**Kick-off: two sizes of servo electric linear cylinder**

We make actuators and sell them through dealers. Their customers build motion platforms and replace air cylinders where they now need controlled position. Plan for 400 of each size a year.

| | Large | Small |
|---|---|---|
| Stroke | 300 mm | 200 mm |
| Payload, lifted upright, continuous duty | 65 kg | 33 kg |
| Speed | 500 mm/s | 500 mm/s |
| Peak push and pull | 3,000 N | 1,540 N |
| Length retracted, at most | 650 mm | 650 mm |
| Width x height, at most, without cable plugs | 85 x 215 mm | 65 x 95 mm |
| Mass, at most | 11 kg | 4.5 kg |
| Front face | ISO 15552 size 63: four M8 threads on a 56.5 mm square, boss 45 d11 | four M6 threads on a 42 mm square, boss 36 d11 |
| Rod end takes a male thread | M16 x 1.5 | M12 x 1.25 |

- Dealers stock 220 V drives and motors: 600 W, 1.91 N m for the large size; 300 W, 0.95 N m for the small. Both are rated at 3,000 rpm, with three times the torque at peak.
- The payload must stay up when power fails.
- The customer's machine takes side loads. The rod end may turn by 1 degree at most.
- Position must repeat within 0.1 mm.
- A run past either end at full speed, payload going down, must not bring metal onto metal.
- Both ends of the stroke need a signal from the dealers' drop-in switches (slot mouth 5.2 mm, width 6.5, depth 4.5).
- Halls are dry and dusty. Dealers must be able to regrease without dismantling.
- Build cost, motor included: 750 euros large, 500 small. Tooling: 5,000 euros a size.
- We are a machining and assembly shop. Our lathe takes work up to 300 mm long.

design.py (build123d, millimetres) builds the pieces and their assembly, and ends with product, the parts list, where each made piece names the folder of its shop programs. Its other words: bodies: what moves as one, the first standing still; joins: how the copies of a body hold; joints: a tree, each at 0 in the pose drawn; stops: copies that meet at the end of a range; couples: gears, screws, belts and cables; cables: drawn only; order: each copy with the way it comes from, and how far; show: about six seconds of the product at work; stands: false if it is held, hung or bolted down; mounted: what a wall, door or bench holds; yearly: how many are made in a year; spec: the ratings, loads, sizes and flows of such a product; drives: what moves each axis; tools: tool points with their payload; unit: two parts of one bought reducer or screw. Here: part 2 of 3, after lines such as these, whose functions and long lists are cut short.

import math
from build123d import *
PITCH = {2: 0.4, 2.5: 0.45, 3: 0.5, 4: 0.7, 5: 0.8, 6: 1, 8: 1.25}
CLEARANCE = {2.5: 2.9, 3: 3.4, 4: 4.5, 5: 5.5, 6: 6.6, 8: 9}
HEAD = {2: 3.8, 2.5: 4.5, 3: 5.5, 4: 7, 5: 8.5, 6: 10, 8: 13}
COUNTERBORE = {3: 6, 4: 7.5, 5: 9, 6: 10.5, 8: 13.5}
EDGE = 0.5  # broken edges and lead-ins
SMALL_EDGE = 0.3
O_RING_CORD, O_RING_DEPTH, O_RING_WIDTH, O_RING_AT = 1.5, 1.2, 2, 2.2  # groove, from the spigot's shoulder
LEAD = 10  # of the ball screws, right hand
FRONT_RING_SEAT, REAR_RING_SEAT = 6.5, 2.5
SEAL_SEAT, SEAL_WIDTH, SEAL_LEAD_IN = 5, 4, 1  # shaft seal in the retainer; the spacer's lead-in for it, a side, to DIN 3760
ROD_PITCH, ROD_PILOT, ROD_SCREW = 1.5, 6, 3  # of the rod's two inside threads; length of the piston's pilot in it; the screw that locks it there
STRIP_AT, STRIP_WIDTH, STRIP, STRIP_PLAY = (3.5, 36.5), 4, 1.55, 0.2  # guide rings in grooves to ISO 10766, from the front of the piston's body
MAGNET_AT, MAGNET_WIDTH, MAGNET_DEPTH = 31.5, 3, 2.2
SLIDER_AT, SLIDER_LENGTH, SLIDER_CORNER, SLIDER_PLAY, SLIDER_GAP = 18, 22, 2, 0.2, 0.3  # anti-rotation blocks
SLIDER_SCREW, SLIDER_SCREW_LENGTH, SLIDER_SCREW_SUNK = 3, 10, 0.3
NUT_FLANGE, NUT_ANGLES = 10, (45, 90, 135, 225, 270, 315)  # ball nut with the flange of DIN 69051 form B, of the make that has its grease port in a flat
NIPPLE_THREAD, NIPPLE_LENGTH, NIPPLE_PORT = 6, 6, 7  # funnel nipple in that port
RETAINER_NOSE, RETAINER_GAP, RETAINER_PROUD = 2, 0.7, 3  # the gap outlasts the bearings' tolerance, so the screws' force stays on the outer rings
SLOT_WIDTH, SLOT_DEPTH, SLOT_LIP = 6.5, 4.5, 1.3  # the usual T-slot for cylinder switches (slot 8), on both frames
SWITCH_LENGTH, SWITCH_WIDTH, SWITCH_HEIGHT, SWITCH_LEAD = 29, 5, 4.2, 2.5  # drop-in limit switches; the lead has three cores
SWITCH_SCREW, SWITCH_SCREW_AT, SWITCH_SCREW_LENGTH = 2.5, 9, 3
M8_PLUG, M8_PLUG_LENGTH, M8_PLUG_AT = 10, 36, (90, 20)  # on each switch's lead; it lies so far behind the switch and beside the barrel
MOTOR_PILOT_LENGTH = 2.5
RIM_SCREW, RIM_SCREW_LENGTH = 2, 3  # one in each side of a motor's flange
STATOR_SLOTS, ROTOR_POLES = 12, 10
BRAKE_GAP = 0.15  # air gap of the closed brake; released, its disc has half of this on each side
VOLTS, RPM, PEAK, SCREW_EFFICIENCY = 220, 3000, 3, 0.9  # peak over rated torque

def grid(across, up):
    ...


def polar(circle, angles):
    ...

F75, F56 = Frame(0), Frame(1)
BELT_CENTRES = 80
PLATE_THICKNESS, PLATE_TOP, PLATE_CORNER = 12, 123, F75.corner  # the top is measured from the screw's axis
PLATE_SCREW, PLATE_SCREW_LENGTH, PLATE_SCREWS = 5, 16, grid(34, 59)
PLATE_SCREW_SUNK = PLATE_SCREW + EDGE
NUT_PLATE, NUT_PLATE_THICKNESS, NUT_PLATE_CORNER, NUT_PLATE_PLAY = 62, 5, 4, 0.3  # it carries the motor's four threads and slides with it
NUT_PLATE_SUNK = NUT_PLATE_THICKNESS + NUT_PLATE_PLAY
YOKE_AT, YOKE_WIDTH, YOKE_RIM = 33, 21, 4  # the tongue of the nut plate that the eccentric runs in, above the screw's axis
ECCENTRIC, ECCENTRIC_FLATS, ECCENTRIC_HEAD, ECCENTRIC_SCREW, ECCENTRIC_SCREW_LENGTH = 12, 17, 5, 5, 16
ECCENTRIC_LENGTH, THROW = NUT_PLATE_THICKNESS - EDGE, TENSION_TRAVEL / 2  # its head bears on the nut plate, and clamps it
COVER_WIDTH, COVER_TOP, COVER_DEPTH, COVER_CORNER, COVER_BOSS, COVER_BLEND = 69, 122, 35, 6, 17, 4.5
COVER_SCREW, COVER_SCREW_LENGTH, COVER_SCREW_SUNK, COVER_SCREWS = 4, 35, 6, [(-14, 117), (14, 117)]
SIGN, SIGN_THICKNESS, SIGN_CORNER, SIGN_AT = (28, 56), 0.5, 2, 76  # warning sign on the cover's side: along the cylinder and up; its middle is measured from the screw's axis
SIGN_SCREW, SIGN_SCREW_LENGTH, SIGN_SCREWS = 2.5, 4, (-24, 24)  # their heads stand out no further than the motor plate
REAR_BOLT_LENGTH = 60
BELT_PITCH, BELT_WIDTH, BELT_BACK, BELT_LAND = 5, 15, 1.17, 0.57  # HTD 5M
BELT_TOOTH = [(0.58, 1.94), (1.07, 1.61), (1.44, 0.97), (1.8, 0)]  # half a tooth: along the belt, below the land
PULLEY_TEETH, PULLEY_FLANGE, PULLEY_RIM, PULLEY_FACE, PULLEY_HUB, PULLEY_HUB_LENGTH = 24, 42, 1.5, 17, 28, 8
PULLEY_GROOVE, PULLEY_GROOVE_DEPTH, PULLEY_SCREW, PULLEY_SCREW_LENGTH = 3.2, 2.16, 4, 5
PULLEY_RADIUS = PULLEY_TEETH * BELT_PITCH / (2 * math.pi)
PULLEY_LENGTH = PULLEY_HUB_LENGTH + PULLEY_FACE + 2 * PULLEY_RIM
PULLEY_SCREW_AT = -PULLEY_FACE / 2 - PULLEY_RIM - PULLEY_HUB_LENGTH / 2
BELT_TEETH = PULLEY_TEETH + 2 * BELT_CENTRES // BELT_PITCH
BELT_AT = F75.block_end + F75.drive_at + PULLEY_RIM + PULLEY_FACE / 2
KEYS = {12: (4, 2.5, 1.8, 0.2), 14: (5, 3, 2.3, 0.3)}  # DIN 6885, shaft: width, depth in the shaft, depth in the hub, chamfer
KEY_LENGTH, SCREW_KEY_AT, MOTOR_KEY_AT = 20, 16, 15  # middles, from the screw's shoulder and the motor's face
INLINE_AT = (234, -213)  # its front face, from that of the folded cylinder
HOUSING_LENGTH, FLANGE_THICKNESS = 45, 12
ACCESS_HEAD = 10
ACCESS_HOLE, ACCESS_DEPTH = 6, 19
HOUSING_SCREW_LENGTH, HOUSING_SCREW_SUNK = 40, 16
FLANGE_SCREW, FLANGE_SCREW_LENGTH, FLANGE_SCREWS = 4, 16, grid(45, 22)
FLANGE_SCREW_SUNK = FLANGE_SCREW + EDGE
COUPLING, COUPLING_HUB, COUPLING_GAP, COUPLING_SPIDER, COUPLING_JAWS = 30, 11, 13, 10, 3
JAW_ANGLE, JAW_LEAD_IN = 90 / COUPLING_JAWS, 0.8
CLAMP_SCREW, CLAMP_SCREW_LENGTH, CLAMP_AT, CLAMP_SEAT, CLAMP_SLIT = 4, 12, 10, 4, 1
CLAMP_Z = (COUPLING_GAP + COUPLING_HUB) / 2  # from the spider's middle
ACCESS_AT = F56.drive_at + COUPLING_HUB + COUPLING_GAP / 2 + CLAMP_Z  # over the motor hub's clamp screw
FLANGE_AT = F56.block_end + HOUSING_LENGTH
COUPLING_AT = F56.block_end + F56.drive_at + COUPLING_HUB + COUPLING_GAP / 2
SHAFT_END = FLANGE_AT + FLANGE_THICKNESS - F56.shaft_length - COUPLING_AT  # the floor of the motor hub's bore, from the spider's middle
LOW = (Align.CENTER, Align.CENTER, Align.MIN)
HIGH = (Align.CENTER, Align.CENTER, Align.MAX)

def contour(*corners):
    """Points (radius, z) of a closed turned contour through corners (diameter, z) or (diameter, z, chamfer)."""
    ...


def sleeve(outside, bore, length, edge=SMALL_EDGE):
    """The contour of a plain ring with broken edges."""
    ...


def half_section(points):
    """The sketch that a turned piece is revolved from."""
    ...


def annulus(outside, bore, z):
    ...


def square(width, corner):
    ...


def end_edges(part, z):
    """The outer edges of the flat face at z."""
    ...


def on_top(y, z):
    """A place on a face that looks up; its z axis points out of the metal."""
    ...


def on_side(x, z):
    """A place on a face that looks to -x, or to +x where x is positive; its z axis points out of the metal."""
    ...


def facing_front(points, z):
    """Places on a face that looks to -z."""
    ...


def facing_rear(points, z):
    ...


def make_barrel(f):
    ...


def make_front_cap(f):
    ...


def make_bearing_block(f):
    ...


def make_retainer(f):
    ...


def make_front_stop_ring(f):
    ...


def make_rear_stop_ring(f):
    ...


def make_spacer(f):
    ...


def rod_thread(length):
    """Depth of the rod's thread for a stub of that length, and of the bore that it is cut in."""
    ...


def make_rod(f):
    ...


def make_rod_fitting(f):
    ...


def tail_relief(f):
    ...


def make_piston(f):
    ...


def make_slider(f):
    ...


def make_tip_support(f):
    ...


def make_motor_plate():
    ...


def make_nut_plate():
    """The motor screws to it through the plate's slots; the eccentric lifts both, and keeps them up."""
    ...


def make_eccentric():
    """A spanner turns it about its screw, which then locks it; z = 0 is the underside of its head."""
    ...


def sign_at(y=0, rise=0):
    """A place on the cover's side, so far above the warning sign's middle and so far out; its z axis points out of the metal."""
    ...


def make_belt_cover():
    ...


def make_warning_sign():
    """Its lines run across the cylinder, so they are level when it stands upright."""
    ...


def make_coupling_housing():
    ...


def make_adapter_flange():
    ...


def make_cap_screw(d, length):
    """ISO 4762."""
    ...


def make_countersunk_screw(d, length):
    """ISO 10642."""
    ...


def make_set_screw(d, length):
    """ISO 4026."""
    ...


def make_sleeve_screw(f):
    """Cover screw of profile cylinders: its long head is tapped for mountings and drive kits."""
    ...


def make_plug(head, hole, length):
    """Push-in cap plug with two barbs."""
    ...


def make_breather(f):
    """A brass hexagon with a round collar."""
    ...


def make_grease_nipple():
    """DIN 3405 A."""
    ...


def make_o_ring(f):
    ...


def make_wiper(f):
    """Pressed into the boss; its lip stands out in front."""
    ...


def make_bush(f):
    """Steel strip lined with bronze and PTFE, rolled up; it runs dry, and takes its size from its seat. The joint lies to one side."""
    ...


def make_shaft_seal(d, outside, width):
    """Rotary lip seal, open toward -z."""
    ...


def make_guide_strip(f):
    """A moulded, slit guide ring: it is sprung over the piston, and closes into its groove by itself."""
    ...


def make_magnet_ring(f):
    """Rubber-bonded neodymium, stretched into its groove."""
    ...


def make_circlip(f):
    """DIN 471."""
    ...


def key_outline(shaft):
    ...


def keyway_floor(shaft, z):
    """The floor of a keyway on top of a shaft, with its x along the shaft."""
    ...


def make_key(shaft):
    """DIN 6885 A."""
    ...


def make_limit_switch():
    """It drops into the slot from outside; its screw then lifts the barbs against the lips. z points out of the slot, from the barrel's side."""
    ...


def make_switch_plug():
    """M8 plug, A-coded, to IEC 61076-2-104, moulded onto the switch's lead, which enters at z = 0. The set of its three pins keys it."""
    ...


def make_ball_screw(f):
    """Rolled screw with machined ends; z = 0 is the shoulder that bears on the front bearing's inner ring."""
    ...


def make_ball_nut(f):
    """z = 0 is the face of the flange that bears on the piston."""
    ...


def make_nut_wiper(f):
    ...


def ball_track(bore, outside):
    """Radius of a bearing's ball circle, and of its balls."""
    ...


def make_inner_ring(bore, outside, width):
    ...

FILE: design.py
def make_outer_ring(bore, outside, width, angular=False):
    """With its balls and cage. An angular contact ring has its high shoulder toward +z."""
    track, ball = ball_track(bore, outside)
    high, low = 2 * track + 1.2 * ball, 2 * track + (1.8 if angular else 1.2) * ball
    cage = 0.9 if angular else 0.5  # a moulded cage, or a pressed one
    with BuildPart() as ring:
        revolve(half_section(contour((low, 0), (outside, 0, SMALL_EDGE), (outside, width, SMALL_EDGE), (high, width), (high, 0.6 * width), (low, 0.4 * width))), Axis.Z)
        extrude(annulus(2 * track + cage * ball, 2 * track - cage * ball, width / 2), cage * ball, both=True)
        with Locations((0, 0, width / 2)):
            with PolarLocations(track, int((2.5 if angular else 2.2) * track / ball)):
                Sphere(ball)
    return ring.part


def make_locknut(f):
    """Precision locknut with slots for a hook spanner and a locking screw."""
    with BuildPart() as nut:
        revolve(half_section(contour((f.journal, 0), (f.spacer + 1, 0), (f.locknut, 1), (f.locknut, f.locknut_width, EDGE), (f.journal, f.locknut_width))), Axis.Z)
        with PolarLocations(f.locknut / 2, 4, start_angle=45):
            Box(3, 3.5, f.locknut_width, align=LOW, mode=Mode.SUBTRACT)
        with Locations(on_top(f.locknut / 2, f.locknut_width / 2)):
            Cylinder(f.locknut_screw / 2, f.locknut / 2, align=HIGH, mode=Mode.SUBTRACT)
    return nut.part


def make_pulley(bore, flanged):
    """z = 0 is the middle of the teeth; the hub is toward -z, the keyway on top. The belt slides onto the one without flanges."""
    tips, half, (key, _, keyway, _) = PULLEY_RADIUS - BELT_LAND, PULLEY_FACE / 2, KEYS[bore]
    with BuildPart() as pulley:
        with BuildSketch():
            Circle(tips)
            with PolarLocations(tips, PULLEY_TEETH, start_angle=180 / PULLEY_TEETH):
                SlotOverall(2 * PULLEY_GROOVE_DEPTH, PULLEY_GROOVE, mode=Mode.SUBTRACT)
        extrude(amount=half + PULLEY_RIM, both=True)
        if flanged:
            with Locations((0, 0, half), (0, 0, -half - PULLEY_RIM)):
                Cylinder(PULLEY_FLANGE / 2, PULLEY_RIM, align=LOW)
        with Locations((0, 0, -half - PULLEY_RIM)):
            Cylinder(PULLEY_HUB / 2, PULLEY_HUB_LENGTH, align=HIGH)
        Hole(bore / 2)
        Box(key, bore / 2 + keyway, 2 * PULLEY_LENGTH, align=(Align.CENTER, Align.MIN, Align.CENTER), mode=Mode.SUBTRACT)
        with Locations(on_top(PULLEY_HUB / 2, PULLEY_SCREW_AT), on_side(PULLEY_HUB / 2, PULLEY_SCREW_AT)):
            Cylinder(PULLEY_SCREW / 2, PULLEY_HUB / 2, align=HIGH, mode=Mode.SUBTRACT)
    return pulley.part


def belt_point(s, out):
    """The point s along the pitch line, up the side at +x and down the other, and so far outside it."""
    lap = BELT_CENTRES + math.pi * PULLEY_RADIUS
    turn = max(s % lap - BELT_CENTRES, 0) / PULLEY_RADIUS
    x, y = (PULLEY_RADIUS + out) * math.cos(turn), min(s % lap, BELT_CENTRES) + (PULLEY_RADIUS + out) * math.sin(turn)
    return (x, y) if s < lap else (-x, BELT_CENTRES - y)


def make_belt():
    tooth = [(-u, depth) for u, depth in BELT_TOOTH[::-1]] + BELT_TOOTH
    with BuildPart() as belt:
        with BuildSketch():
            with Locations((0, BELT_CENTRES / 2)):
                SlotCenterToCenter(BELT_CENTRES, 2 * (PULLEY_RADIUS + BELT_BACK), rotation=90)
            Polygon(*[belt_point((k + 0.5) * BELT_PITCH + u, -BELT_LAND - depth) for k in range(BELT_TEETH) for u, depth in tooth], align=None, mode=Mode.SUBTRACT)
        extrude(amount=BELT_WIDTH / 2, both=True)
    return belt.part


def sectors(count, start, angle, inner, outer):
    """Evenly spaced sectors of a ring, the first centred on the angle start."""
    with BuildSketch() as ring:
        with PolarLocations(0, count, start_angle=start):
            Polygon((0, 0), *polar(4 * outer, (-angle / 2, angle / 2)), align=None)
        Circle(outer / 2, mode=Mode.INTERSECT)
        Circle(inner / 2, mode=Mode.SUBTRACT)
    return ring.sketch


def make_coupling_hub(bore, floor):
    """Clamp hub of a backlash-free jaw coupling, bored for its shaft down to floor; z = 0 is the middle of the spider."""
    back = COUPLING_GAP / 2 + COUPLING_HUB
    with BuildPart() as hub:
        extrude(annulus(COUPLING, F56.drive, COUPLING_GAP / 2), COUPLING_HUB)
        revolve(half_section(contour((0, floor), (bore, floor), (bore, back - EDGE), (bore + 2 * EDGE, back), (0, back))), Axis.Z, mode=Mode.SUBTRACT)
        extrude(Pos(0, 0, COUPLING_GAP / 2) * sectors(COUPLING_JAWS, JAW_ANGLE * 2, JAW_ANGLE, COUPLING / 2, COUPLING), 1 - COUPLING_GAP)
        chamfer(hub.edges().group_by(Axis.Z)[0].filter_by(GeomType.LINE), JAW_LEAD_IN)
        with Locations((0, 0, COUPLING_GAP / 2)):
            Box(COUPLING, CLAMP_SLIT, COUPLING_HUB, align=(Align.MIN, Align.CENTER, Align.MIN), mode=Mode.SUBTRACT)
        with Locations(Pos(CLAMP_AT, 0) * on_top(CLAMP_SEAT, CLAMP_Z)):
            Cylinder(COUNTERBORE[CLAMP_SCREW] / 2, COUPLING, align=LOW, mode=Mode.SUBTRACT)
            Cylinder(CLEARANCE[CLAMP_SCREW] / 2, CLAMP_SEAT, align=HIGH, mode=Mode.SUBTRACT)
            Cylinder(CLAMP_SCREW / 2, COUPLING, align=HIGH, mode=Mode.SUBTRACT)
    return hub.part


def make_coupling_spider():
    with BuildPart() as spider:
        extrude(sectors(2 * COUPLING_JAWS, JAW_ANGLE, JAW_ANGLE, 0.4 * COUPLING, COUPLING - 0.4), COUPLING_SPIDER / 2, both=True)
        extrude(annulus(COUPLING / 2 - 0.2, COUPLING / 3, 0), COUPLING_SPIDER / 2, both=True)
    return spider.part


# ---------------------------------------------------------------- Bought: the servo motor, with z = 0 on its flange's face and the shaft toward -z


def motor_section(f, z):
    """The square body with a flute at each corner, and the holes for the tie screws."""
    with BuildSketch(Plane.XY.offset(z)) as section:
        Rectangle(f.motor, f.motor)
        with Locations(*grid(2 * f.motor_flat + f.motor, 2 * f.motor_flat + f.motor)):
            RectangleRounded(f.motor, f.motor, f.motor_flute, mode=Mode.SUBTRACT)
        fillet([v for v in section.vertices() if max(abs(v.X), abs(v.Y)) > f.motor / 2 - 0.01], 1)
        with Locations(*f.ties):
            Circle(f.tie / 2, mode=Mode.SUBTRACT)
    return section.sketch


def motor_seal(f):
    """Shaft, outside diameter and width of the motor's oil seal."""
    return f.motor_journal, f.motor_journal + 9, f.motor_bearing_at + 0.5


def rim_screws(f):
    """Their heads lie flush with the flange's sides."""
    return [Rot(0, 0, turn) * Pos(f.rim_screw_at, 0) * on_top(f.motor_square / 2 - RIM_SCREW, f.motor_ear / 2) for turn in (0, 90, 180, 270)]


def make_motor_flange(f):
    _, seal, seal_width = motor_seal(f)
    seal_floor, room = seal_width - MOTOR_PILOT_LENGTH, f.motor_bearing_at + f.motor_bearing_width + 1
    bores = contour((0, -MOTOR_PILOT_LENGTH), (seal, -MOTOR_PILOT_LENGTH), (seal, seal_floor), (seal - 2, seal_floor), (seal - 2, f.motor_bearing_at - 1), (f.motor_bearing - 4, f.motor_bearing_at - 1),
                    (f.motor_bearing - 4, f.motor_bearing_at), (f.motor_bearing, f.motor_bearing_at), (f.motor_bearing, room), (f.motor_bore - 1, room), (f.motor_bore - 1, f.motor_flange), (0, f.motor_flange))
    with BuildPart() as flange:
        extrude(square(f.motor_square, f.motor_screw), f.motor_ear)
        extrude(motor_section(f, f.motor_ear), f.motor_flange - f.motor_ear)
        Cylinder((f.motor_pilot - 0.02) / 2, MOTOR_PILOT_LENGTH, align=HIGH)
        chamfer(end_edges(flange, -MOTOR_PILOT_LENGTH), EDGE)
        revolve(half_section(bores), Axis.Z, mode=Mode.SUBTRACT)
        with Locations(*facing_rear(f.motor_holes, f.motor_ear)):
            Hole(CLEARANCE[f.motor_screw] / 2, f.motor_ear)
        with Locations(*facing_rear(f.ties, f.motor_ear)):
            Hole(f.tie / 2, f.motor_ear)
        with Locations(*rim_screws(f)):
            Cylinder(HEAD[RIM_SCREW] / 2 + 0.1, RIM_SCREW, align=LOW, mode=Mode.SUBTRACT)
            Cylinder(RIM_SCREW / 2, RIM_SCREW_LENGTH + EDGE, align=HIGH, mode=Mode.SUBTRACT)
    return flange.part


def make_stator_housing(f):
    with BuildPart() as housing:
        extrude(motor_section(f, f.motor_flange), f.motor_stator - f.motor_flange)
        Hole(f.motor_bore / 2, f.motor_length)
        with Locations(on_top(f.motor / 2, f.power_at)):
            Hole(f.lead_hole / 2, f.motor / 4)
    return housing.part


def brake_lead_at(f):
    return f.motor_bore / 2 - 7


def make_motor_shield(f):
    with BuildPart() as shield:
        extrude(motor_section(f, f.motor_stator), f.motor_shield - f.motor_stator)
        Hole(f.motor_bearing / 2 - 2, f.motor_length)
        with Locations((0, 0, f.motor_stator)):
            Cylinder(f.motor_bearing / 2, f.motor_bearing_width, align=LOW, mode=Mode.SUBTRACT)
        with Locations((0, brake_lead_at(f))):
            Hole(f.thin_lead, f.motor_length)
    return shield.part


def make_brake_housing(f):
    """Its rear wall carries the encoder board on three posts."""
    with BuildPart() as housing:
        extrude(motor_section(f, f.motor_shield), f.motor_brake - f.motor_shield)
        with Locations((0, 0, f.motor_brake - 3)):
            Cylinder(f.motor_bore / 2, f.motor_brake, align=HIGH, mode=Mode.SUBTRACT)
        Hole(f.motor_journal / 2 + 0.5, f.motor_length)
        with Locations((0, 0, f.motor_brake)):
            with PolarLocations(0.28 * f.motor_bore, 3, start_angle=30):
                Cylinder(2.5, f.board_at - f.motor_brake, align=LOW)
    return housing.part


def tie_seat(f):
    return f.motor_length - f.tie


def make_encoder_cover(f):
    with BuildPart() as cover:
        extrude(motor_section(f, f.motor_brake), f.motor_length - f.motor_brake)
        chamfer(end_edges(cover, f.motor_length), 0.8)
        with Locations((0, 0, f.motor_length - 3)):
            Cylinder(f.motor_bore / 2, f.motor_length, align=HIGH, mode=Mode.SUBTRACT)
        with Locations(*facing_rear(f.ties, tie_seat(f))):
            Cylinder(1.45 * f.tie, f.tie, align=LOW, mode=Mode.SUBTRACT)
        with Locations(on_top(f.motor / 2, f.signal_at)):
            Hole(f.lead_hole / 2, f.motor / 4)
    return cover.part


def make_tie_screw(f):
    return make_cap_screw(f.tie, tie_seat(f) - 2)


def stack(f):
    """Where the laminations begin and end; the rear end turns lie under the power connector."""
    return f.motor_flange + 2, f.power_at + 1 - f.end_turns


def slot_circles(f):
    return f.rotor + 3, f.motor_bore - 6


def make_stator(f):
    start, end = stack(f)
    with BuildPart() as stator:
        extrude(annulus(f.motor_bore, f.rotor + 1, start), end - start)
        extrude(Pos(0, 0, start) * sectors(STATOR_SLOTS, 0, 180 / STATOR_SLOTS, *slot_circles(f)), end - start, mode=Mode.SUBTRACT)
    return stator.part


def make_winding(f):
    (start, end), (inner, outer) = stack(f), slot_circles(f)
    with BuildPart() as winding:
        for z in (start - f.end_turns, end):
            with Locations((0, 0, z)):
                add(revolve(half_section(sleeve(outer + 2, inner - 1, f.end_turns, 2)), Axis.Z, mode=Mode.PRIVATE))
        extrude(Pos(0, 0, start) * sectors(STATOR_SLOTS, 0, 160 / STATOR_SLOTS, inner + 2, outer - 2), end - start)
    return winding.part


def make_rotor(f):
    """The shaft with its rotor core."""
    (start, end), collar, core = stack(f), f.motor_journal + 3, f.rotor - 5
    front, nose, tail = f.motor_bearing_at + f.motor_bearing_width, -MOTOR_PILOT_LENGTH - 1, f.board_at - 5
    with BuildPart() as rotor:
        revolve(half_section(contour((0, -f.shaft_length), (f.shaft, -f.shaft_length, EDGE), (f.shaft, nose), (f.motor_journal, nose), (f.motor_journal, front), (collar, front), (collar, start), (core, start),
                                     (core, end), (collar, end), (collar, f.motor_stator), (f.motor_journal, f.motor_stator), (f.motor_journal, tail), (0, tail))), Axis.Z)
        if f is F75:
            extrude(keyway_floor(f.shaft, -MOTOR_KEY_AT) * key_outline(f.shaft), f.shaft, mode=Mode.SUBTRACT)
    return rotor.part


def make_rotor_magnets(f):
    start, end = stack(f)
    with BuildPart() as magnets:
        extrude(annulus(f.rotor, f.rotor - 5, start), end - start)
        extrude(Pos(0, 0, start) * sectors(ROTOR_POLES, 0, 4, f.rotor - 3.5, f.rotor + 1), end - start, mode=Mode.SUBTRACT)
    return magnets.part


def brake_coil(f):
    """Outside and inside diameter of the brake's coil, and where it begins."""
    return f.motor_bore - 9, f.motor_bore / 2 + 2, f.motor_shield + 3


def make_brake_body(f):
    """The magnet pot, and the end plate that stands on it on three posts."""
    outside, face = f.motor_bore - 2, f.motor_shield + f.brake_length
    with BuildPart() as brake:
        extrude(annulus(outside, f.motor_journal + 4, f.motor_shield), f.brake_length)
        extrude(annulus(*brake_coil(f)), f.brake_length, mode=Mode.SUBTRACT)
        with Locations((0, brake_lead_at(f))):
            Hole(f.thin_lead, f.motor_length)
        with Locations((0, 0, face)):
            with PolarLocations(outside / 2 - 1.8, 3):
                Cylinder(1.5, 2 * f.brake_plate + BRAKE_GAP, align=LOW)
        extrude(annulus(outside, f.motor_journal + 4, face + 2 * f.brake_plate + BRAKE_GAP), f.brake_plate)
    return brake.part


def make_brake_coil(f):
    with BuildPart() as coil:
        extrude(annulus(*brake_coil(f)), f.brake_length - 4)
    return coil.part


def make_brake_armature(f):
    with BuildPart() as armature:
        extrude(annulus(f.motor_bore - 2, f.motor_journal + 4, f.motor_shield + f.brake_length), f.brake_plate)
        with PolarLocations(f.motor_bore / 2 - 2.8, 3):
            Hole(2, f.motor_length)
    return armature.part


def make_brake_disc(f):
    with BuildPart() as disc:
        extrude(annulus(f.motor_bore - 11, f.motor_journal, f.motor_shield + f.brake_length + f.brake_plate + BRAKE_GAP / 2), f.brake_plate)
    return disc.part


def make_encoder_magnet(f):
    with BuildPart() as magnet:
        with Locations((0, 0, f.board_at - 5)):
            Cylinder(f.motor_journal / 2 - 1, 3, align=LOW)
    return magnet.part


def header_top(f):
    return f.motor_bore / 4


def make_encoder_board(f):
    """With the sensor chip over the magnet, and the header for the lead."""
    with BuildPart() as board:
        with Locations((0, 0, f.board_at)):
            Cylinder(0.38 * f.motor_bore, 1.6, align=LOW)
            Box(5, 5, 1, align=HIGH)
            with Locations((0, header_top(f) - 2.5)):
                Box(12, 5, f.signal_at - f.board_at + 3, align=LOW)
            with Locations((-5, -6), (6, -4)):
                Box(6, 6, 3, align=LOW)
    return board.part


def make_elbow(f):
    """Shell of a rotatable angle connector, standing on z = 0 with its mouth toward -y."""
    r, h, neck = f.elbow / 2, f.elbow_height, 0.42 * f.elbow_height
    mitre = Plane((0, 0, h), z_dir=(0, -1, 1))
    with BuildPart() as upright:
        with Locations((0, 0, neck)):
            Cylinder(r, h, align=LOW)
        split(bisect_by=mitre, keep=Keep.BOTTOM)
    with BuildPart() as elbow:
        with Locations((0, r + 1, h)):
            Cylinder(r, r + 1 + 0.64 * f.elbow_reach, rotation=(90, 0, 0), align=LOW)
        split(bisect_by=mitre, keep=Keep.TOP)
        add(upright.part)
        extrude(square(f.elbow_foot, 2), 2)
        with BuildSketch(Plane.XY.offset(2)):
            RectangleRounded(f.elbow_foot - 1, f.elbow_foot - 1, 3)
        with BuildSketch(Plane.XY.offset(neck - 1)):
            RectangleRounded(f.elbow - 1, f.elbow - 1, r - 1.5)
        loft()
        with Locations((0, 0, neck - 1)):  # swivel ring
            Cylinder(r + 0.8, 0.12 * h, align=LOW)
        with BuildSketch(*[Plane.XZ.offset(part * f.elbow_reach) for part in (0.35, 0.52)]):  # seams of the shell
            with Locations((0, h)):
                Circle(r + 1)
                Circle(r - 0.6, mode=Mode.SUBTRACT)
        extrude(amount=0.8, mode=Mode.SUBTRACT)
        Cylinder(f.lead_hole / 2, h + 2, align=LOW, mode=Mode.SUBTRACT)
        with Locations((0, 0, h)):
            Cylinder(0.7 * r, f.elbow_reach, rotation=(90, 0, 0), align=LOW, mode=Mode.SUBTRACT)
    return elbow.part


def make_elbow_nose(f):
    """The threaded mouth, with the key that clocks the plug; z runs out of the mouth."""
    length = 0.36 * f.elbow_reach
    with BuildPart() as nose:
        revolve(half_section(sleeve(0.92 * f.elbow, 0.76 * f.elbow, length)), Axis.Z)
        with PolarLocations(0.46 * f.elbow, 8):  # grip flutes
            Box(0.8, 1, length / 2, align=LOW, mode=Mode.SUBTRACT)
        with Locations((0, 0.37 * f.elbow, length / 2)):
            Box(1.5, 1.5, length / 2 - 1, align=LOW)
    return nose.part


def make_insert(f, pins):
    """Insulator with its contacts."""
    length = 0.36 * f.elbow_reach
    with BuildPart() as insert:
        Cylinder(0.38 * f.elbow, length / 2, align=LOW)
        with PolarLocations(0.22 * f.elbow, pins):
            Cylinder(0.2 * f.elbow / pins + 0.2, length - 1.5, align=LOW)
    return insert.part


# ---------------------------------------------------------------- Places


def at(f, z=0, x=0, y=0):
    """The place z behind a cylinder's front face; both cylinders lie on their caps."""
    front = (0, 0) if f is F75 else INLINE_AT
    return Location(Plane((*front, f.width / 2), x_dir=(0, 1, 0), z_dir=(1, 0, 0))) * Pos(x, y, z)


FLIP = Rot(0, 180, 0)


def motor_at(f):
    return at(f, f.block_end, y=BELT_CENTRES) * FLIP if f is F75 else at(f, FLANGE_AT + FLANGE_THICKNESS)


def elbow_at(f, z):
    return Pos((motor_at(f) * Pos(0, f.motor / 2, z)).position)


def mouth_at(f, z):
    return elbow_at(f, z) * Location((0, -0.64 * f.elbow_reach, f.elbow_height), (90, 0, 0))


def slot_at(f, z):
    """In the lower switch slot of the far side."""
    return at(f, y=-f.slot_at) * on_side(f.barrel / 2, z)


def switches(f):
    return [f.end_switch, f.home_switch]


def plug_at(f, z):
    """On the floor beside the far side, at the end of the lead of the switch at z."""
    behind, beside = M8_PLUG_AT
    return at(f, z + SWITCH_LENGTH / 2 + behind, f.barrel / 2 + beside, (M8_PLUG - f.width) / 2)


def sleeve_screws(f):
    return [at(f) * p for p in facing_front(f.bolts, f.sleeve_seat) + facing_rear(f.bolts, f.block_end - f.sleeve_seat)]


def sliders(f, rise=0):
    return [at(f) * Rot(0, 0, turn) * on_top(f.slider_floor + rise, f.piston_at + SLIDER_AT) for turn in (0, 180)]


def thrust_bearings(f):
    """Back to back: the high shoulders of the outer rings meet."""
    return [at(f, f.bearings_at), at(f, f.bearings_end) * FLIP]


def motor_bearings(f):
    return [motor_at(f) * Pos(0, 0, z) for z in (f.motor_bearing_at, f.motor_stator)]


def switch_screws(f):
    return [slot_at(f, z) * Pos(SWITCH_SCREW_AT, 0, SWITCH_SCREW_LENGTH - SLOT_DEPTH) for z in switches(f)]


def pulley_screws(place, bore):
    """One bears on the key, the other on the shaft."""
    key, depth, *_ = KEYS[bore]
    return [place * on_top(bore / 2 - depth + key + PULLEY_SCREW_LENGTH, PULLEY_SCREW_AT), place * on_side(bore / 2 + PULLEY_SCREW_LENGTH, PULLEY_SCREW_AT)]


def copies(piece, places, base=Location()):
    return [base * place * piece for place in places]


SCREW_PULLEY_AT, MOTOR_PULLEY_AT = at(F75, BELT_AT) * FLIP, at(F75, BELT_AT, y=BELT_CENTRES)
COVER_AT = F75.block_end + PLATE_THICKNESS
SPIDER_AT = at(F56, COUPLING_AT)
HUBS_AT = [SPIDER_AT * FLIP, SPIDER_AT]
ECCENTRIC_AT = at(F75, COVER_AT - NUT_PLATE_PLAY, THROW / 2, YOKE_AT)

if __name__ == "__main__":
    a, b = F75, F56
    assembly = Compound(children=[
        at(a, a.cap_length) * make_barrel(a),  # Barrel 75-1
        at(a) * make_front_cap(a),  # Front cap 75-1
        at(a, a.barrel_end) * make_bearing_block(a),  # Bearing block 75-1
        *copies(make_sleeve_screw(a), sleeve_screws(a)),  # Sleeve screw 75
        *copies(make_o_ring(a), [at(a, a.cap_length + O_RING_AT), at(a, a.barrel_end - O_RING_AT)]),  # O-ring 75
        at(a) * on_side(-a.barrel / 2, a.cap_length + a.barrel_length / 2) * make_plug(a.plug_head, a.plug_hole, a.plug_length),  # Side plug 75-1
        at(a) * on_top(a.width / 2, a.breather_at) * make_breather(a),  # Breather 75-1
        at(a, -a.boss_length) * make_wiper(a),  # Wiper 75-1
        at(a, a.bush_at) * make_bush(a),  # Rod bush 75-1
        at(a, a.cap_end - FRONT_RING_SEAT) * make_front_stop_ring(a),  # Front stop ring 75-1
        at(a, a.well_floor + REAR_RING_SEAT) * FLIP * make_rear_stop_ring(a),  # Rear stop ring 75-1
        at(a, a.shaft_seal_at) * make_shaft_seal(a.spacer, a.shaft_seal, SEAL_WIDTH),  # Shaft seal 75-1
        *copies(make_outer_ring(a.journal, a.bearing, a.bearing_width, angular=True), thrust_bearings(a)),  # Thrust bearing outer ring 75
        *copies(make_inner_ring(a.journal, a.bearing, a.bearing_width), thrust_bearings(a)),  # Thrust bearing inner ring 75
        at(a, a.bearings_end + RETAINER_NOSE) * make_retainer(a),  # Bearing retainer 75-1
        *copies(make_cap_screw(a.retainer_screw, a.retainer_screw_length), facing_rear(a.retainer_holes, a.locknut_at - a.retainer_sunk), at(a)),  # Retainer screw 75
        at(a, a.bearings_at) * make_ball_screw(a),  # Ball screw 75-1
        at(a, a.bearings_end) * make_spacer(a),  # Spacer 75-1
        at(a, a.locknut_at) * make_locknut(a),  # Locknut 75-1
        at(a) * on_top(a.journal / 2 + a.locknut_screw, a.locknut_at + a.locknut_width / 2) * make_set_screw(a.locknut_screw, a.locknut_screw),  # Locknut screw 75-1
        at(a, a.screw_tip - a.support_length - 0.1) * make_tip_support(a),  # Tip support 75-1
        at(a, a.screw_tip - a.support_length - a.clip - 0.25) * make_circlip(a),  # Circlip 75-1
        at(a, a.nut_at) * make_ball_nut(a),  # Ball nut 75-1
        *copies(make_nut_wiper(a), [at(a, a.nut_at + NUT_FLANGE - 3), at(a, a.nut_at + NUT_FLANGE - a.nut_length + 3) * FLIP]),  # Nut wiper 75
        *copies(make_cap_screw(a.nut_screw, a.nut_screw_length), facing_rear(a.nut_holes, a.nut_at + NUT_FLANGE), at(a)),  # Nut screw 75
        at(a) * on_side(-a.nut_flats / 2, a.nut_at + NUT_FLANGE / 2) * make_grease_nipple(),  # Grease nipple 75-1
        at(a, a.piston_at) * make_piston(a),  # Piston 75-1
        *copies(make_guide_strip(a), [at(a, a.piston_at + z) for z in STRIP_AT]),  # Guide strip 75
        at(a, a.piston_at + MAGNET_AT) * make_magnet_ring(a),  # Magnet ring 75-1
        *copies(make_slider(a), sliders(a)),  # Anti-rotation block 75
        *copies(make_countersunk_screw(SLIDER_SCREW, SLIDER_SCREW_LENGTH), sliders(a, a.slider_height - SLIDER_SCREW_SUNK)),  # Block screw 75
        at(a, -a.rod_out) * make_rod(a),  # Rod 75-1
        at(a) * on_top(a.register / 2 + ROD_SCREW, a.piston_at - a.nose_length - ROD_PILOT / 2) * make_set_screw(ROD_SCREW, ROD_SCREW),  # Rod lock screw 75-1
        at(a, -a.rod_out - a.fitting_length) * make_rod_fitting(a),  # Rod fitting 75-1
        *copies(make_limit_switch(), [slot_at(a, z) for z in switches(a)]),  # Limit switch 75
        *copies(make_switch_plug(), [plug_at(a, z) for z in switches(a)]),  # Switch plug 75
        *copies(make_set_screw(SWITCH_SCREW, SWITCH_SCREW_LENGTH), switch_screws(a)),  # Switch screw 75
        motor_at(a) * make_motor_flange(a),  # Motor flange 75-1
        motor_at(a) * make_stator_housing(a),  # Motor housing 75-1
        motor_at(a) * make_motor_shield(a),  # Motor shield 75-1
        motor_at(a) * make_brake_housing(a),  # Brake housing 75-1
        motor_at(a) * make_encoder_cover(a),  # Encoder cover 75-1
        *copies(make_tie_screw(a), facing_rear(a.ties, tie_seat(a)), motor_at(a)),  # Motor tie screw 75
        *copies(make_cap_screw(RIM_SCREW, RIM_SCREW_LENGTH), rim_screws(a), motor_at(a)),  # Motor rim screw 75
        motor_at(a) * make_stator(a),  # Motor stator 75-1
        motor_at(a) * make_winding(a),  # Motor winding 75-1
        motor_at(a) * make_rotor(a),  # Motor rotor 75-1
        motor_at(a) * make_rotor_magnets(a),  # Rotor magnets 75-1
        *copies(make_outer_ring(a.motor_journal, a.motor_bearing, a.motor_bearing_width), motor_bearings(a)),  # Motor bearing outer ring 75
        *copies(make_inner_ring(a.motor_journal, a.motor_bearing, a.motor_bearing_width), motor_bearings(a)),  # Motor bearing inner ring 75
        motor_at(a) * Pos(0, 0, motor_seal(a)[2] - MOTOR_PILOT_LENGTH) * FLIP * make_shaft_seal(*motor_seal(a)),  # Motor seal 75-1
        motor_at(a) * make_brake_body(a),  # Brake body 75-1
        motor_at(a) * make_brake_coil(a),  # Brake coil 75-1
        motor_at(a) * make_brake_armature(a),  # Brake armature 75-1
        motor_at(a) * make_brake_disc(a),  # Brake disc 75-1
        motor_at(a) * make_encoder_magnet(a),  # Encoder magnet 75-1
        motor_at(a) * make_encoder_board(a),  # Encoder board 75-1
        *copies(make_elbow(a), [elbow_at(a, a.power_at), elbow_at(a, a.signal_at)]),  # Connector elbow 75
        *copies(make_elbow_nose(a), [mouth_at(a, a.power_at), mouth_at(a, a.signal_at)]),  # Connector nose 75
        mouth_at(a, a.power_at) * make_insert(a, 6),  # Power insert 75-1
        mouth_at(a, a.signal_at) * make_insert(a, 9),  # Encoder insert 75-1
        *copies(make_cap_screw(a.motor_screw, a.motor_screw_length), facing_rear(a.motor_holes, a.motor_ear), motor_at(a)),  # Motor screw 75
        at(a, a.block_end) * make_motor_plate(),  # Motor plate-1
        *copies(make_cap_screw(PLATE_SCREW, PLATE_SCREW_LENGTH), facing_rear(PLATE_SCREWS, COVER_AT - PLATE_SCREW_SUNK), at(a)),  # Plate screw
        at(a, COVER_AT - NUT_PLATE_SUNK) * make_nut_plate(),  # Nut plate-1
        ECCENTRIC_AT * make_eccentric(),  # Eccentric-1
        ECCENTRIC_AT * Pos(-THROW, 0, ECCENTRIC_HEAD) * make_cap_screw(ECCENTRIC_SCREW, ECCENTRIC_SCREW_LENGTH),  # Eccentric screw-1
        at(a) * keyway_floor(a.drive, a.block_end + a.drive_at + SCREW_KEY_AT) * make_key(a.drive),  # Screw key-1
        motor_at(a) * keyway_floor(a.shaft, -MOTOR_KEY_AT) * make_key(a.shaft),  # Motor key-1
        SCREW_PULLEY_AT * make_pulley(a.drive, flanged=False),  # Screw pulley-1
        MOTOR_PULLEY_AT * make_pulley(a.shaft, flanged=True),  # Motor pulley-1
        *copies(make_set_screw(PULLEY_SCREW, PULLEY_SCREW_LENGTH), pulley_screws(SCREW_PULLEY_AT, a.drive) + pulley_screws(MOTOR_PULLEY_AT, a.shaft)),  # Pulley screw
        at(a, BELT_AT) * make_belt(),  # Belt-1
        at(a, COVER_AT) * make_belt_cover(),  # Belt cover-1
        *copies(make_cap_screw(a.bolt, REAR_BOLT_LENGTH), facing_rear(a.bolts, COVER_AT + COVER_DEPTH), at(a)),  # Rear bolt
        *copies(make_cap_screw(COVER_SCREW, COVER_SCREW_LENGTH), facing_rear(COVER_SCREWS, COVER_AT + COVER_DEPTH - COVER_SCREW_SUNK), at(a)),  # Cover screw
        at(a, COVER_AT) * sign_at() * make_warning_sign(),  # Warning sign-1
        *copies(make_cap_screw(SIGN_SCREW, SIGN_SCREW_LENGTH), [sign_at(y, SIGN_THICKNESS) for y in SIGN_SCREWS], at(a, COVER_AT)),  # Sign screw
        at(b, b.cap_length) * make_barrel(b),  # Barrel 56-1
        at(b) * make_front_cap(b),  # Front cap 56-1
        at(b, b.barrel_end) * make_bearing_block(b),  # Bearing block 56-1
        *copies(make_sleeve_screw(b), sleeve_screws(b)),  # Sleeve screw 56
        *copies(make_o_ring(b), [at(b, b.cap_length + O_RING_AT), at(b, b.barrel_end - O_RING_AT)]),  # O-ring 56
        at(b) * on_side(-b.barrel / 2, b.cap_length + b.barrel_length / 2) * make_plug(b.plug_head, b.plug_hole, b.plug_length),  # Side plug 56-1
        at(b) * on_top(b.width / 2, b.breather_at) * make_breather(b),  # Breather 56-1
        at(b, -b.boss_length) * make_wiper(b),  # Wiper 56-1
        at(b, b.bush_at) * make_bush(b),  # Rod bush 56-1
        at(b, b.cap_end - FRONT_RING_SEAT) * make_front_stop_ring(b),  # Front stop ring 56-1
        at(b, b.well_floor + REAR_RING_SEAT) * FLIP * make_rear_stop_ring(b),  # Rear stop ring 56-1
        at(b, b.shaft_seal_at) * make_shaft_seal(b.spacer, b.shaft_seal, SEAL_WIDTH),  # Shaft seal 56-1
        *copies(make_outer_ring(b.journal, b.bearing, b.bearing_width, angular=True), thrust_bearings(b)),  # Thrust bearing outer ring 56
        *copies(make_inner_ring(b.journal, b.bearing, b.bearing_width), thrust_bearings(b)),  # Thrust bearing inner ring 56
        at(b, b.bearings_end + RETAINER_NOSE) * make_retainer(b),  # Bearing retainer 56-1
        *copies(make_cap_screw(b.retainer_screw, b.retainer_screw_length), facing_rear(b.retainer_holes, b.locknut_at - b.retainer_sunk), at(b)),  # Retainer screw 56
        at(b, b.bearings_at) * make_ball_screw(b),  # Ball screw 56-1
        at(b, b.bearings_end) * make_spacer(b),  # Spacer 56-1
        at(b, b.locknut_at) * make_locknut(b),  # Locknut 56-1
        at(b) * on_top(b.journal / 2 + b.locknut_screw, b.locknut_at + b.locknut_width / 2) * make_set_screw(b.locknut_screw, b.locknut_screw),  # Locknut screw 56-1
        at(b, b.screw_tip - b.support_length - 0.1) * make_tip_support(b),  # Tip support 56-1
        at(b, b.screw_tip - b.support_length - b.clip - 0.25) * make_circlip(b),  # Circlip 56-1
        at(b, b.nut_at) * make_ball_nut(b),  # Ball nut 56-1
        *copies(make_nut_wiper(b), [at(b, b.nut_at + NUT_FLANGE - 3), at(b, b.nut_at + NUT_FLANGE - b.nut_length + 3) * FLIP]),  # Nut wiper 56
        *copies(make_cap_screw(b.nut_screw, b.nut_screw_length), facing_rear(b.nut_holes, b.nut_at + NUT_FLANGE), at(b)),  # Nut screw 56
        at(b) * on_side(-b.nut_flats / 2, b.nut_at + NUT_FLANGE / 2) * make_grease_nipple(),  # Grease nipple 56-1
        at(b, b.piston_at) * make_piston(b),  # Piston 56-1
        *copies(make_guide_strip(b), [at(b, b.piston_at + z) for z in STRIP_AT]),  # Guide strip 56
        at(b, b.piston_at + MAGNET_AT) * make_magnet_ring(b),  # Magnet ring 56-1
        *copies(make_slider(b), sliders(b)),  # Anti-rotation block 56
        *copies(make_countersunk_screw(SLIDER_SCREW, SLIDER_SCREW_LENGTH), sliders(b, b.slider_height - SLIDER_SCREW_SUNK)),  # Block screw 56
        at(b, -b.rod_out) * make_rod(b),  # Rod 56-1
        at(b) * on_top(b.register / 2 + ROD_SCREW, b.piston_at - b.nose_length - ROD_PILOT / 2) * make_set_screw(ROD_SCREW, ROD_SCREW),  # Rod lock screw 56-1
        at(b, -b.rod_out - b.fitting_length) * make_rod_fitting(b),  # Rod fitting 56-1
        *copies(make_limit_switch(), [slot_at(b, z) for z in switches(b)]),  # Limit switch 56
        *copies(make_switch_plug(), [plug_at(b, z) for z in switches(b)]),  # Switch plug 56

        *copies(make_set_screw(SWITCH_SCREW, SWITCH_SCREW_LENGTH), switch_screws(b)),  # Switch screw 56
        motor_at(b) * make_motor_flange(b),  # Motor flange 56-1
        motor_at(b) * make_stator_housing(b),  # Motor housing 56-1
        motor_at(b) * make_motor_shield(b),  # Motor shield 56-1
        motor_at(b) * make_brake_housing(b),  # Brake housing 56-1
        motor_at(b) * make_encoder_cover(b),  # Encoder cover 56-1
        *copies(make_tie_screw(b), facing_rear(b.ties, tie_seat(b)), motor_at(b)),  # Motor tie screw 56
        *copies(make_cap_screw(RIM_SCREW, RIM_SCREW_LENGTH), rim_screws(b), motor_at(b)),  # Motor rim screw 56
        motor_at(b) * make_stator(b),  # Motor stator 56-1
        motor_at(b) * make_winding(b),  # Motor winding 56-1
        motor_at(b) * make_rotor(b),  # Motor rotor 56-1
        motor_at(b) * make_rotor_magnets(b),  # Rotor magnets 56-1
        *copies(make_outer_ring(b.motor_journal, b.motor_bearing, b.motor_bearing_width), motor_bearings(b)),  # Motor bearing outer ring 56
        *copies(make_inner_ring(b.motor_journal, b.motor_bearing, b.motor_bearing_width), motor_bearings(b)),  # Motor bearing inner ring 56
        motor_at(b) * Pos(0, 0, motor_seal(b)[2] - MOTOR_PILOT_LENGTH) * FLIP * make_shaft_seal(*motor_seal(b)),  # Motor seal 56-1
        motor_at(b) * make_brake_body(b),  # Brake body 56-1
        motor_at(b) * make_brake_coil(b),  # Brake coil 56-1
        motor_at(b) * make_brake_armature(b),  # Brake armature 56-1
        motor_at(b) * make_brake_disc(b),  # Brake disc 56-1
        motor_at(b) * make_encoder_magnet(b),  # Encoder magnet 56-1
        motor_at(b) * make_encoder_board(b),  # Encoder board 56-1
        *copies(make_elbow(b), [elbow_at(b, b.power_at), elbow_at(b, b.signal_at)]),  # Connector elbow 56
        *copies(make_elbow_nose(b), [mouth_at(b, b.power_at), mouth_at(b, b.signal_at)]),  # Connector nose 56
        mouth_at(b, b.power_at) * make_insert(b, 6),  # Power insert 56-1
        mouth_at(b, b.signal_at) * make_insert(b, 9),  # Encoder insert 56-1
        *copies(make_cap_screw(b.motor_screw, b.motor_screw_length), facing_rear(b.motor_holes, b.motor_ear), motor_at(b)),  # Motor screw 56
        at(b, b.block_end) * make_coupling_housing(),  # Coupling housing-1
        *copies(make_cap_screw(b.bolt, HOUSING_SCREW_LENGTH), facing_rear(b.bolts, FLANGE_AT - HOUSING_SCREW_SUNK), at(b)),  # Housing screw
        at(b, FLANGE_AT) * make_adapter_flange(),  # Adapter flange-1
        *copies(make_cap_screw(FLANGE_SCREW, FLANGE_SCREW_LENGTH), facing_rear(FLANGE_SCREWS, FLANGE_AT + FLANGE_THICKNESS - FLANGE_SCREW_SUNK), at(b)),  # Flange screw
        at(b, x=CLAMP_AT) * on_top(b.width / 2, b.block_end + ACCESS_AT) * make_plug(ACCESS_HEAD, ACCESS_HOLE, b.plug_length),  # Access plug-1
        HUBS_AT[0] * make_coupling_hub(b.drive, COUPLING_GAP / 2),  # Coupling hub-1
        HUBS_AT[1] * make_coupling_hub(b.shaft, SHAFT_END),  # Motor hub-1
        SPIDER_AT * make_coupling_spider(),  # Coupling spider-1
        *copies(make_cap_screw(CLAMP_SCREW, CLAMP_SCREW_LENGTH), [hub * Pos(CLAMP_AT, 0) * on_top(CLAMP_SEAT, CLAMP_Z) for hub in HUBS_AT]),  # Clamp screw
    ])


def thread(d, pitch, start, end, male=False):
    """A thread between two points, or two heights on the z axis."""
    start, end = ([0, 0, p] if isinstance(p, (int, float)) else list(p) for p in (start, end))
    return {"male": male, "d": d, "pitch": pitch, "from": start, "to": end}


def made(name, material, finish, **more):
    return {name: {"folder": name.lower().replace(" ", "_").replace("-", "_"), "material": material, "finish": finish, **more}}


def bought(name, sold_as, material, finish, grams, **more):
    return {name: {"bought": sold_as, "material": material, "finish": finish, "grams": grams, **more}}


def standard(name, sold_as, finish="blackened steel"):
    return {name: {"bought": sold_as, "finish": finish}}


ALLOY, ANODISED, BRIGHT, BLACK = "aluminium 6061-T6", "aluminium", "zinc steel", "#1c1d1f paint"


def cylinder_pieces(f):
    n, column = f.width, f is F56
    screw = f"ball screw and nut {f.screw} x {LEAD}, thread {f.bearings_at - f.screw_tip} long, C5, preloaded, M6 grease port in the flange's flat, ends machined"
    bearing = f"angular contact ball bearing {('7202 B', '708 A')[column]} 2RS, {f.journal} x {f.bearing} x {f.bearing_width}, for pairing"
    seat, end, nose = f.block_end + f.drive_at - f.bearings_at, f.rod_length, -f.nose_length
    foot = [thread(SWITCH_SCREW, PITCH[SWITCH_SCREW], (SWITCH_SCREW_AT, 0, 0), (SWITCH_SCREW_AT, 0, -SWITCH_HEIGHT))]
    return {
        **made(f"Barrel {n}", "aluminium 6063-T6", ANODISED),
        **made(f"Front cap {n}", ALLOY, ANODISED),
        **made(f"Bearing block {n}", ALLOY, ANODISED),
        **made(f"Bearing retainer {n}", "steel C45", "blackened steel"),
        **made(f"Front stop ring {n}", "TPU", "#d9a441 plastic"),
        **made(f"Rear stop ring {n}", "TPU", "#d9a441 plastic"),
        **made(f"Spacer {n}", "alloy steel 42CrMo4", "steel"),
        **made(f"Tip support {n}", "acetal (POM)", "white plastic"),
        **made(f"Anti-rotation block {n}", "acetal (POM)", "black plastic"),
        **made(f"Piston {n}", ALLOY, "aluminium", threads=[thread(f.tail, ROD_PITCH, nose - f.tail_length, tail_relief(f)[1], True)]),
        **made(f"Rod {n}", "steel C45", "chrome",
               threads=[thread(f.stub, ROD_PITCH, 0, rod_thread(f.stub_length)[0]), thread(f.tail, ROD_PITCH, end - ROD_PILOT - EDGE, end - rod_thread(f.tail_length)[0])]),
        **made(f"Rod fitting {n}", "steel C45", "zinc steel", threads=[thread(f.eye, f.eye_pitch, 0, f.eye_depth), thread(f.stub, ROD_PITCH, f.fitting_length, f.fitting_length + f.stub_length, True)]),
        **bought(f"Ball screw {n}", screw, "bearing steel", "bright steel", (1040, 262)[column],
                 threads=[thread(f.screw, LEAD, f.screw_tip - f.bearings_at, 0, True), thread(f.journal, 1, f.locknut_at - f.bearings_at - 2, seat, True)]),
        **bought(f"Ball nut {n}", screw, "bearing steel", "grey steel", (320, 135)[column],
                 threads=[thread(f.screw, LEAD, NUT_FLANGE - f.nut_length + 3, NUT_FLANGE - 3),
                          thread(NIPPLE_THREAD, 1, (-f.nut_flats / 2, 0, NUT_FLANGE / 2), (NIPPLE_PORT - f.nut_flats / 2, 0, NUT_FLANGE / 2))]),
        **bought(f"Nut wiper {n}", screw, "PA6", "white plastic", 0.4),
        **bought(f"Thrust bearing outer ring {n}", bearing, "bearing steel", "bright steel", (32, 8)[column]),
        **bought(f"Thrust bearing inner ring {n}", bearing, "bearing steel", "bright steel", (14, 4)[column]),
        **bought(f"Locknut {n}", f"precision locknut M{f.journal} x 1", "steel", "blackened steel", (17, 7)[column],
                 threads=[thread(f.journal, 1, 0, f.locknut_width),
                          thread(f.locknut_screw, PITCH[f.locknut_screw], (0, f.locknut / 2, f.locknut_width / 2), (0, f.journal / 2, f.locknut_width / 2))]),
        **bought(f"Sleeve screw {n}", f"profile cylinder cover screw M{f.bolt} x {f.sleeve_shank}, head tapped M{f.bolt}", "steel", "grey steel", (27, 11)[column],
                 threads=[thread(f.bolt, PITCH[f.bolt], 0, -f.sleeve_shank, True), thread(f.bolt, PITCH[f.bolt], f.sleeve_head - f.sleeve_socket, 2.5)]),
        **bought(f"Wiper {n}", f"rod wiper {f.rod} x {f.wiper} x {f.wiper_length}, steel-cased, press-in", "rubber NBR", "black rubber", (2.5, 1.5)[column]),
        **bought(f"Rod bush {n}", f"wrapped composite bush {f.rod} x {f.bush} x {f.bush_length}", "mild steel strip with sintered bronze and PTFE lining", "tin-plated steel", (48, 19)[column]),
        **bought(f"Shaft seal {n}", f"rotary shaft seal {f.spacer} x {f.shaft_seal} x {SEAL_WIDTH}, springless dust lip, nbr", "rubber", "black rubber", (3, 2)[column]),
        **bought(f"Guide strip {n}", f"slit piston guide ring for bore {f.bore}, {STRIP_WIDTH} x {STRIP}, acetal with PTFE", "acetal (POM)", "brown plastic", (1.7, 1.2)[column], flexible=True),
        **bought(f"Magnet ring {n}", f"rubber-bonded neodymium piston magnet ring for bore {f.bore}, axially magnetised, Br 0.5 T", "rubber NBR", "dark grey rubber", (5.7, 4)[column]),
        **bought(f"Circlip {n}", f"shaft circlip DIN 471 {f.tip} x {f.clip}", "spring steel", "blackened spring steel", (0.5, 0.2)[column], flexible=True),
        **bought(f"Side plug {n}", f"push-in cap plug {f.plug_hole}", "TPE", "#303136 plastic", 0.5),
        **bought(f"Breather {n}", f"flat sintered breather M{f.breather}", "brass", "brass", (2.8, 1.4)[column],
                 threads=[thread(f.breather, PITCH[f.breather], 0, -f.breather, True)]),
        **bought(f"Grease nipple {n}", f"funnel grease nipple DIN 3405 A M{NIPPLE_THREAD}", "steel", BRIGHT, 1.5, threads=[thread(NIPPLE_THREAD, 1, 0, -NIPPLE_LENGTH, True)]),
        **bought(f"Limit switch {n}", "drop-in magnetic cylinder switch for T-slot, PNP, normally closed, 24 V 0.1 A, brass thread insert, 0.1 m lead", "PA6", "black plastic", 2, threads=foot),
        **bought(f"Switch plug {n}", "moulded cable plug M8 A, 3 pins, straight, 60 V, 3 A, sold on the sensor's lead", "PA6", "black plastic", 5),
        **standard(f"O-ring {n}", f"ORING {f.seat - 2 * O_RING_CORD:g}x{O_RING_CORD}", "black rubber"),
        **standard(f"Retainer screw {n}", f"ISO4762 M{f.retainer_screw}x{f.retainer_screw_length}"),
        **standard(f"Nut screw {n}", f"ISO4762 M{f.nut_screw}x{f.nut_screw_length}"),
        **standard(f"Block screw {n}", f"ISO10642 M{SLIDER_SCREW}x{SLIDER_SCREW_LENGTH}"),
        **standard(f"Locknut screw {n}", f"ISO4026 M{f.locknut_screw}x{f.locknut_screw}"),
        **standard(f"Rod lock screw {n}", f"ISO4026 M{ROD_SCREW}x{ROD_SCREW}"),
        **standard(f"Switch screw {n}", f"ISO4026 M{SWITCH_SCREW}x{SWITCH_SCREW_LENGTH}"),
        **standard(f"Motor screw {n}", f"ISO4762 M{f.motor_screw}x{f.motor_screw_length}", BRIGHT),
    }


# The servo motors come complete. Their parts: copies, material, finish, grams on frame 75 and on frame 56
MOTOR_FIXED = {
    "Motor flange": (1, "aluminium", BLACK, 145, 64),
    "Motor housing": (1, "aluminium", ANODISED, 230, 90),
    "Motor shield": (1, "aluminium", BLACK, 82, 37),
    "Brake housing": (1, "aluminium", ANODISED, 150, 64),
    "Encoder cover": (1, "aluminium", BLACK, 150, 66),
    "Motor tie screw": (4, "steel", BRIGHT, 11, 6),
    "Motor rim screw": (4, "steel", BRIGHT, 0.2, 0.2),
    "Motor stator": (1, "electrical steel", "grey steel", 400, 170),
    "Motor winding": (1, "copper", "copper", 195, 82),
    "Motor bearing outer ring": (2, "bearing steel", "bright steel", 20, 7),
    "Motor seal": (1, "rubber", "black rubber", 3, 2),
    "Brake body": (1, "steel", BRIGHT, 250, 110),
    "Brake coil": (1, "copper", "copper", 80, 30),
    "Brake armature": (1, "steel", "grey steel", 65, 28),
    "Encoder board": (1, "FR4", "green plastic", 8, 5),
    "Connector elbow": (2, "zinc", "#8ea3bd paint", 45, 20),
    "Connector nose": (2, "brass", "grey steel", 10, 4),
    "Power insert": (1, "PA6", "black plastic", 4, 2),
    "Encoder insert": (1, "PA6", "light grey plastic", 4, 2),
}
MOTOR_TURNING = {
    "Motor rotor": (1, "steel", "bright steel", 490, 170),
    "Rotor magnets": (1, "neodymium", "nickel steel", 88, 48),
    "Motor bearing inner ring": (2, "bearing steel", "bright steel", 10, 3),
    "Brake disc": (1, "phenolic laminate", "brown plastic", 12, 5),
    "Encoder magnet": (1, "neodymium", "nickel steel", 3, 1),
}


def motor_pieces(f):
    motor = f"AC servo motor {f.watts} W, {VOLTS} V, {RPM} rpm, {f.torque} N m, IP65, with PTC thermal protector, 24 V brake of {f.brake_torque} N m and 23-bit absolute encoder"
    return {f"{name} {f.width}": {"bought": motor, "material": material, "finish": finish, "grams": grams[f is F56]}
            for name, (_, material, finish, *grams) in (MOTOR_FIXED | MOTOR_TURNING).items()}


def pulley_threads(bore):
    return [thread(PULLEY_SCREW, PITCH[PULLEY_SCREW], (0, PULLEY_HUB / 2, PULLEY_SCREW_AT), (0, bore / 2 + KEYS[bore][2], PULLEY_SCREW_AT)),
            thread(PULLEY_SCREW, PITCH[PULLEY_SCREW], (PULLEY_HUB / 2, 0, PULLEY_SCREW_AT), (bore / 2, 0, PULLEY_SCREW_AT))]


def kit_pieces():
    coupling = f"backlash-free jaw coupling {COUPLING} x {2 * COUPLING_HUB + COUPLING_GAP}, clamp hubs, bores {F56.drive} and {F56.shaft}, 7.5 N m"
    clamp = [thread(CLAMP_SCREW, PITCH[CLAMP_SCREW], (CLAMP_AT, -CLAMP_SLIT / 2, CLAMP_Z), (CLAMP_AT, -10, CLAMP_Z))]
    pulley = f"timing pulley HTD 5M, {PULLEY_TEETH} teeth, {BELT_WIDTH} mm belt, keyway, bore"
    return {
        **made("Motor plate", ALLOY, ANODISED),
        **made("Nut plate", "mild steel S235", BRIGHT),
        **made("Eccentric", "free-cutting steel 11SMnPb30", BRIGHT),
        **made("Belt cover", ALLOY, "#b4b4c2 paint"),
        **made("Coupling housing", ALLOY, ANODISED),
        **made("Adapter flange", ALLOY, ANODISED),
        **bought("Screw pulley", f"{pulley} {F75.drive}, no flanges", "aluminium 6061", "aluminium", 56, threads=pulley_threads(F75.drive)),
        **bought("Motor pulley", f"{pulley} {F75.shaft}, two flanges", "aluminium 6061", "aluminium", 57, threads=pulley_threads(F75.shaft)),
        **bought("Belt", f"timing belt round-tooth {BELT_PITCH} mm, {BELT_WIDTH} wide, endless, {BELT_TEETH * BELT_PITCH} long, {BELT_TEETH} teeth", "rubber", "black rubber", 14, flexible=True),
        **bought("Screw key", f"parallel key DIN6885 A 4 x 4 x {KEY_LENGTH}, steel C45", "steel C45", "bright steel", 2.4),
        **bought("Motor key", f"parallel key DIN6885 A 5 x 5 x {KEY_LENGTH}, steel C45", "steel C45", "bright steel", 3.7),
        **bought("Coupling hub", coupling, "aluminium 6061", "aluminium", 25, threads=clamp),
        **bought("Motor hub", coupling, "aluminium 6061", "aluminium", 24, threads=clamp),
        **bought("Coupling spider", coupling, "TPU", "red plastic", 4),
        **bought("Access plug", f"push-in cap plug {ACCESS_HOLE}", "TPE", "light grey plastic", 0.3),
        **bought("Warning sign", f"printed aluminium sign {SIGN[0]} x {SIGN[1]} x {SIGN_THICKNESS}: The load falls if the belt breaks. Never stand under it. Where anyone must reach under it, fit a catch or brake.",
                 "aluminium", "#f0c419 paint", 2.1),
        **standard("Plate screw", f"ISO4762 M{PLATE_SCREW}x{PLATE_SCREW_LENGTH}"),
        **standard("Eccentric screw", f"ISO4762 M{ECCENTRIC_SCREW}x{ECCENTRIC_SCREW_LENGTH}"),
        **standard("Pulley screw", f"ISO4026 M{PULLEY_SCREW}x{PULLEY_SCREW_LENGTH}"),
        **standard("Rear bolt", f"ISO4762 M{F75.bolt}x{REAR_BOLT_LENGTH}", BRIGHT),
        **standard("Cover screw", f"ISO4762 M{COVER_SCREW}x{COVER_SCREW_LENGTH}", BRIGHT),
        **standard("Sign screw", f"ISO4762 M{SIGN_SCREW}x{SIGN_SCREW_LENGTH}", BRIGHT),
        **standard("Housing screw", f"ISO4762 M{F56.bolt}x{HOUSING_SCREW_LENGTH}"),
        **standard("Flange screw", f"ISO4762 M{FLANGE_SCREW}x{FLANGE_SCREW_LENGTH}"),
        **standard("Clamp screw", f"ISO4762 M{CLAMP_SCREW}x{CLAMP_SCREW_LENGTH}"),
    }


def each(name, count=1, first=1):
    return [f"{name}-{k}" for k in range(first, first + count)]


def named(f, *pieces):
    """The copies of one frame's pieces, each given as a name or as (name, count)."""
    return [copy for piece in pieces for name, count in [piece if isinstance(piece, tuple) else (piece, 1)] for copy in each(f"{name} {f.width}", count)]


def motor_copies(f, parts):
    return named(f, *[(name, row[0]) for name, row in parts.items()])


def rod_body(f):
    return named(f, "Rod", "Rod fitting", "Rod lock screw", "Piston", "Ball nut", ("Nut wiper", 2), ("Nut screw", 6), "Grease nipple",
                 ("Guide strip", 2), "Magnet ring", ("Anti-rotation block", 2), ("Block screw", 2))


def screw_body(f):
    return named(f, "Ball screw", "Spacer", ("Thrust bearing inner ring", 2), "Locknut", "Locknut screw", "Tip support", "Circlip")


def cylinder_joins(f):
    joins = [("Rod bush", "Front cap", "press"), ("Wiper", "Front cap", "press"), ("Shaft seal", "Bearing retainer", "press"), ("Side plug", "Barrel", "press"),
             ("Front stop ring", "Front cap", "snap"), ("Rear stop ring", "Bearing block", "snap")]
    return [[*named(f, one, other), how] for one, other, how in joins] + [[switch, *named(f, "Barrel"), "snap"] for switch in named(f, ("Limit switch", 2))]


def spot(place):
    return [round(v, 3) for v in place.position]


def cylinder_joints(f):
    n = f.width
    return [{"name": f"stroke {n}", "type": "slide", "on": "frame", "moves": f"rod {n}", "at": spot(at(f, f.bush_at)), "axis": FRONT, "range": [-f.spare, f.stroke + f.spare]},
            {"name": f"screw {n}", "type": "hinge", "on": "frame", "moves": f"screw {n}", "at": spot(at(f, f.bearings_at + f.bearing_width)), "axis": REAR}]


def cylinder_stops(f):
    return [{"joint": f"stroke {f.width}", "at": -f.spare, "between": named(f, "Ball nut", "Rear stop ring")},
            {"joint": f"stroke {f.width}", "at": f.stroke + f.spare, "between": named(f, "Piston", "Front stop ring")}]


def thrust(f, overload=1):
    """Newtons at the rod from so many times the motor's rated torque, after all drag."""
    return round((overload * f.torque * f.kit_efficiency - f.idle) * SCREW_EFFICIENCY * 2 * math.pi / LEAD * 1000)


def rod_end(f):
    return spot(at(f, -f.rod_out - f.fitting_length))


def cylinder_drive(f):
    return {"joint": f"stroke {f.width}", "by": named(f, "Motor stator", "Motor rotor"), "rated": thrust(f), "peak": thrust(f, PEAK), "speed": RPM / 60 * LEAD, "brake": True}


def peak_loads(f):
    """The peak thrust, pushing and pulling."""
    return [{"on": f"Rod fitting {f.width}-1", "newtons": thrust(f, PEAK), "way": way, "at": rod_end(f)} for way in (FRONT, REAR)]


def breathing(f):
    """The air that the rod displaces, from behind the piston to the breather."""
    return {"of": "air", "bar": 0.1, "in": spot(at(f, f.nut_at + NUT_FLANGE, x=f.air_hole_at + 2)), "out": spot(at(f, f.breather_at, y=f.width / 2 - f.breather)), "bore": 1.5}
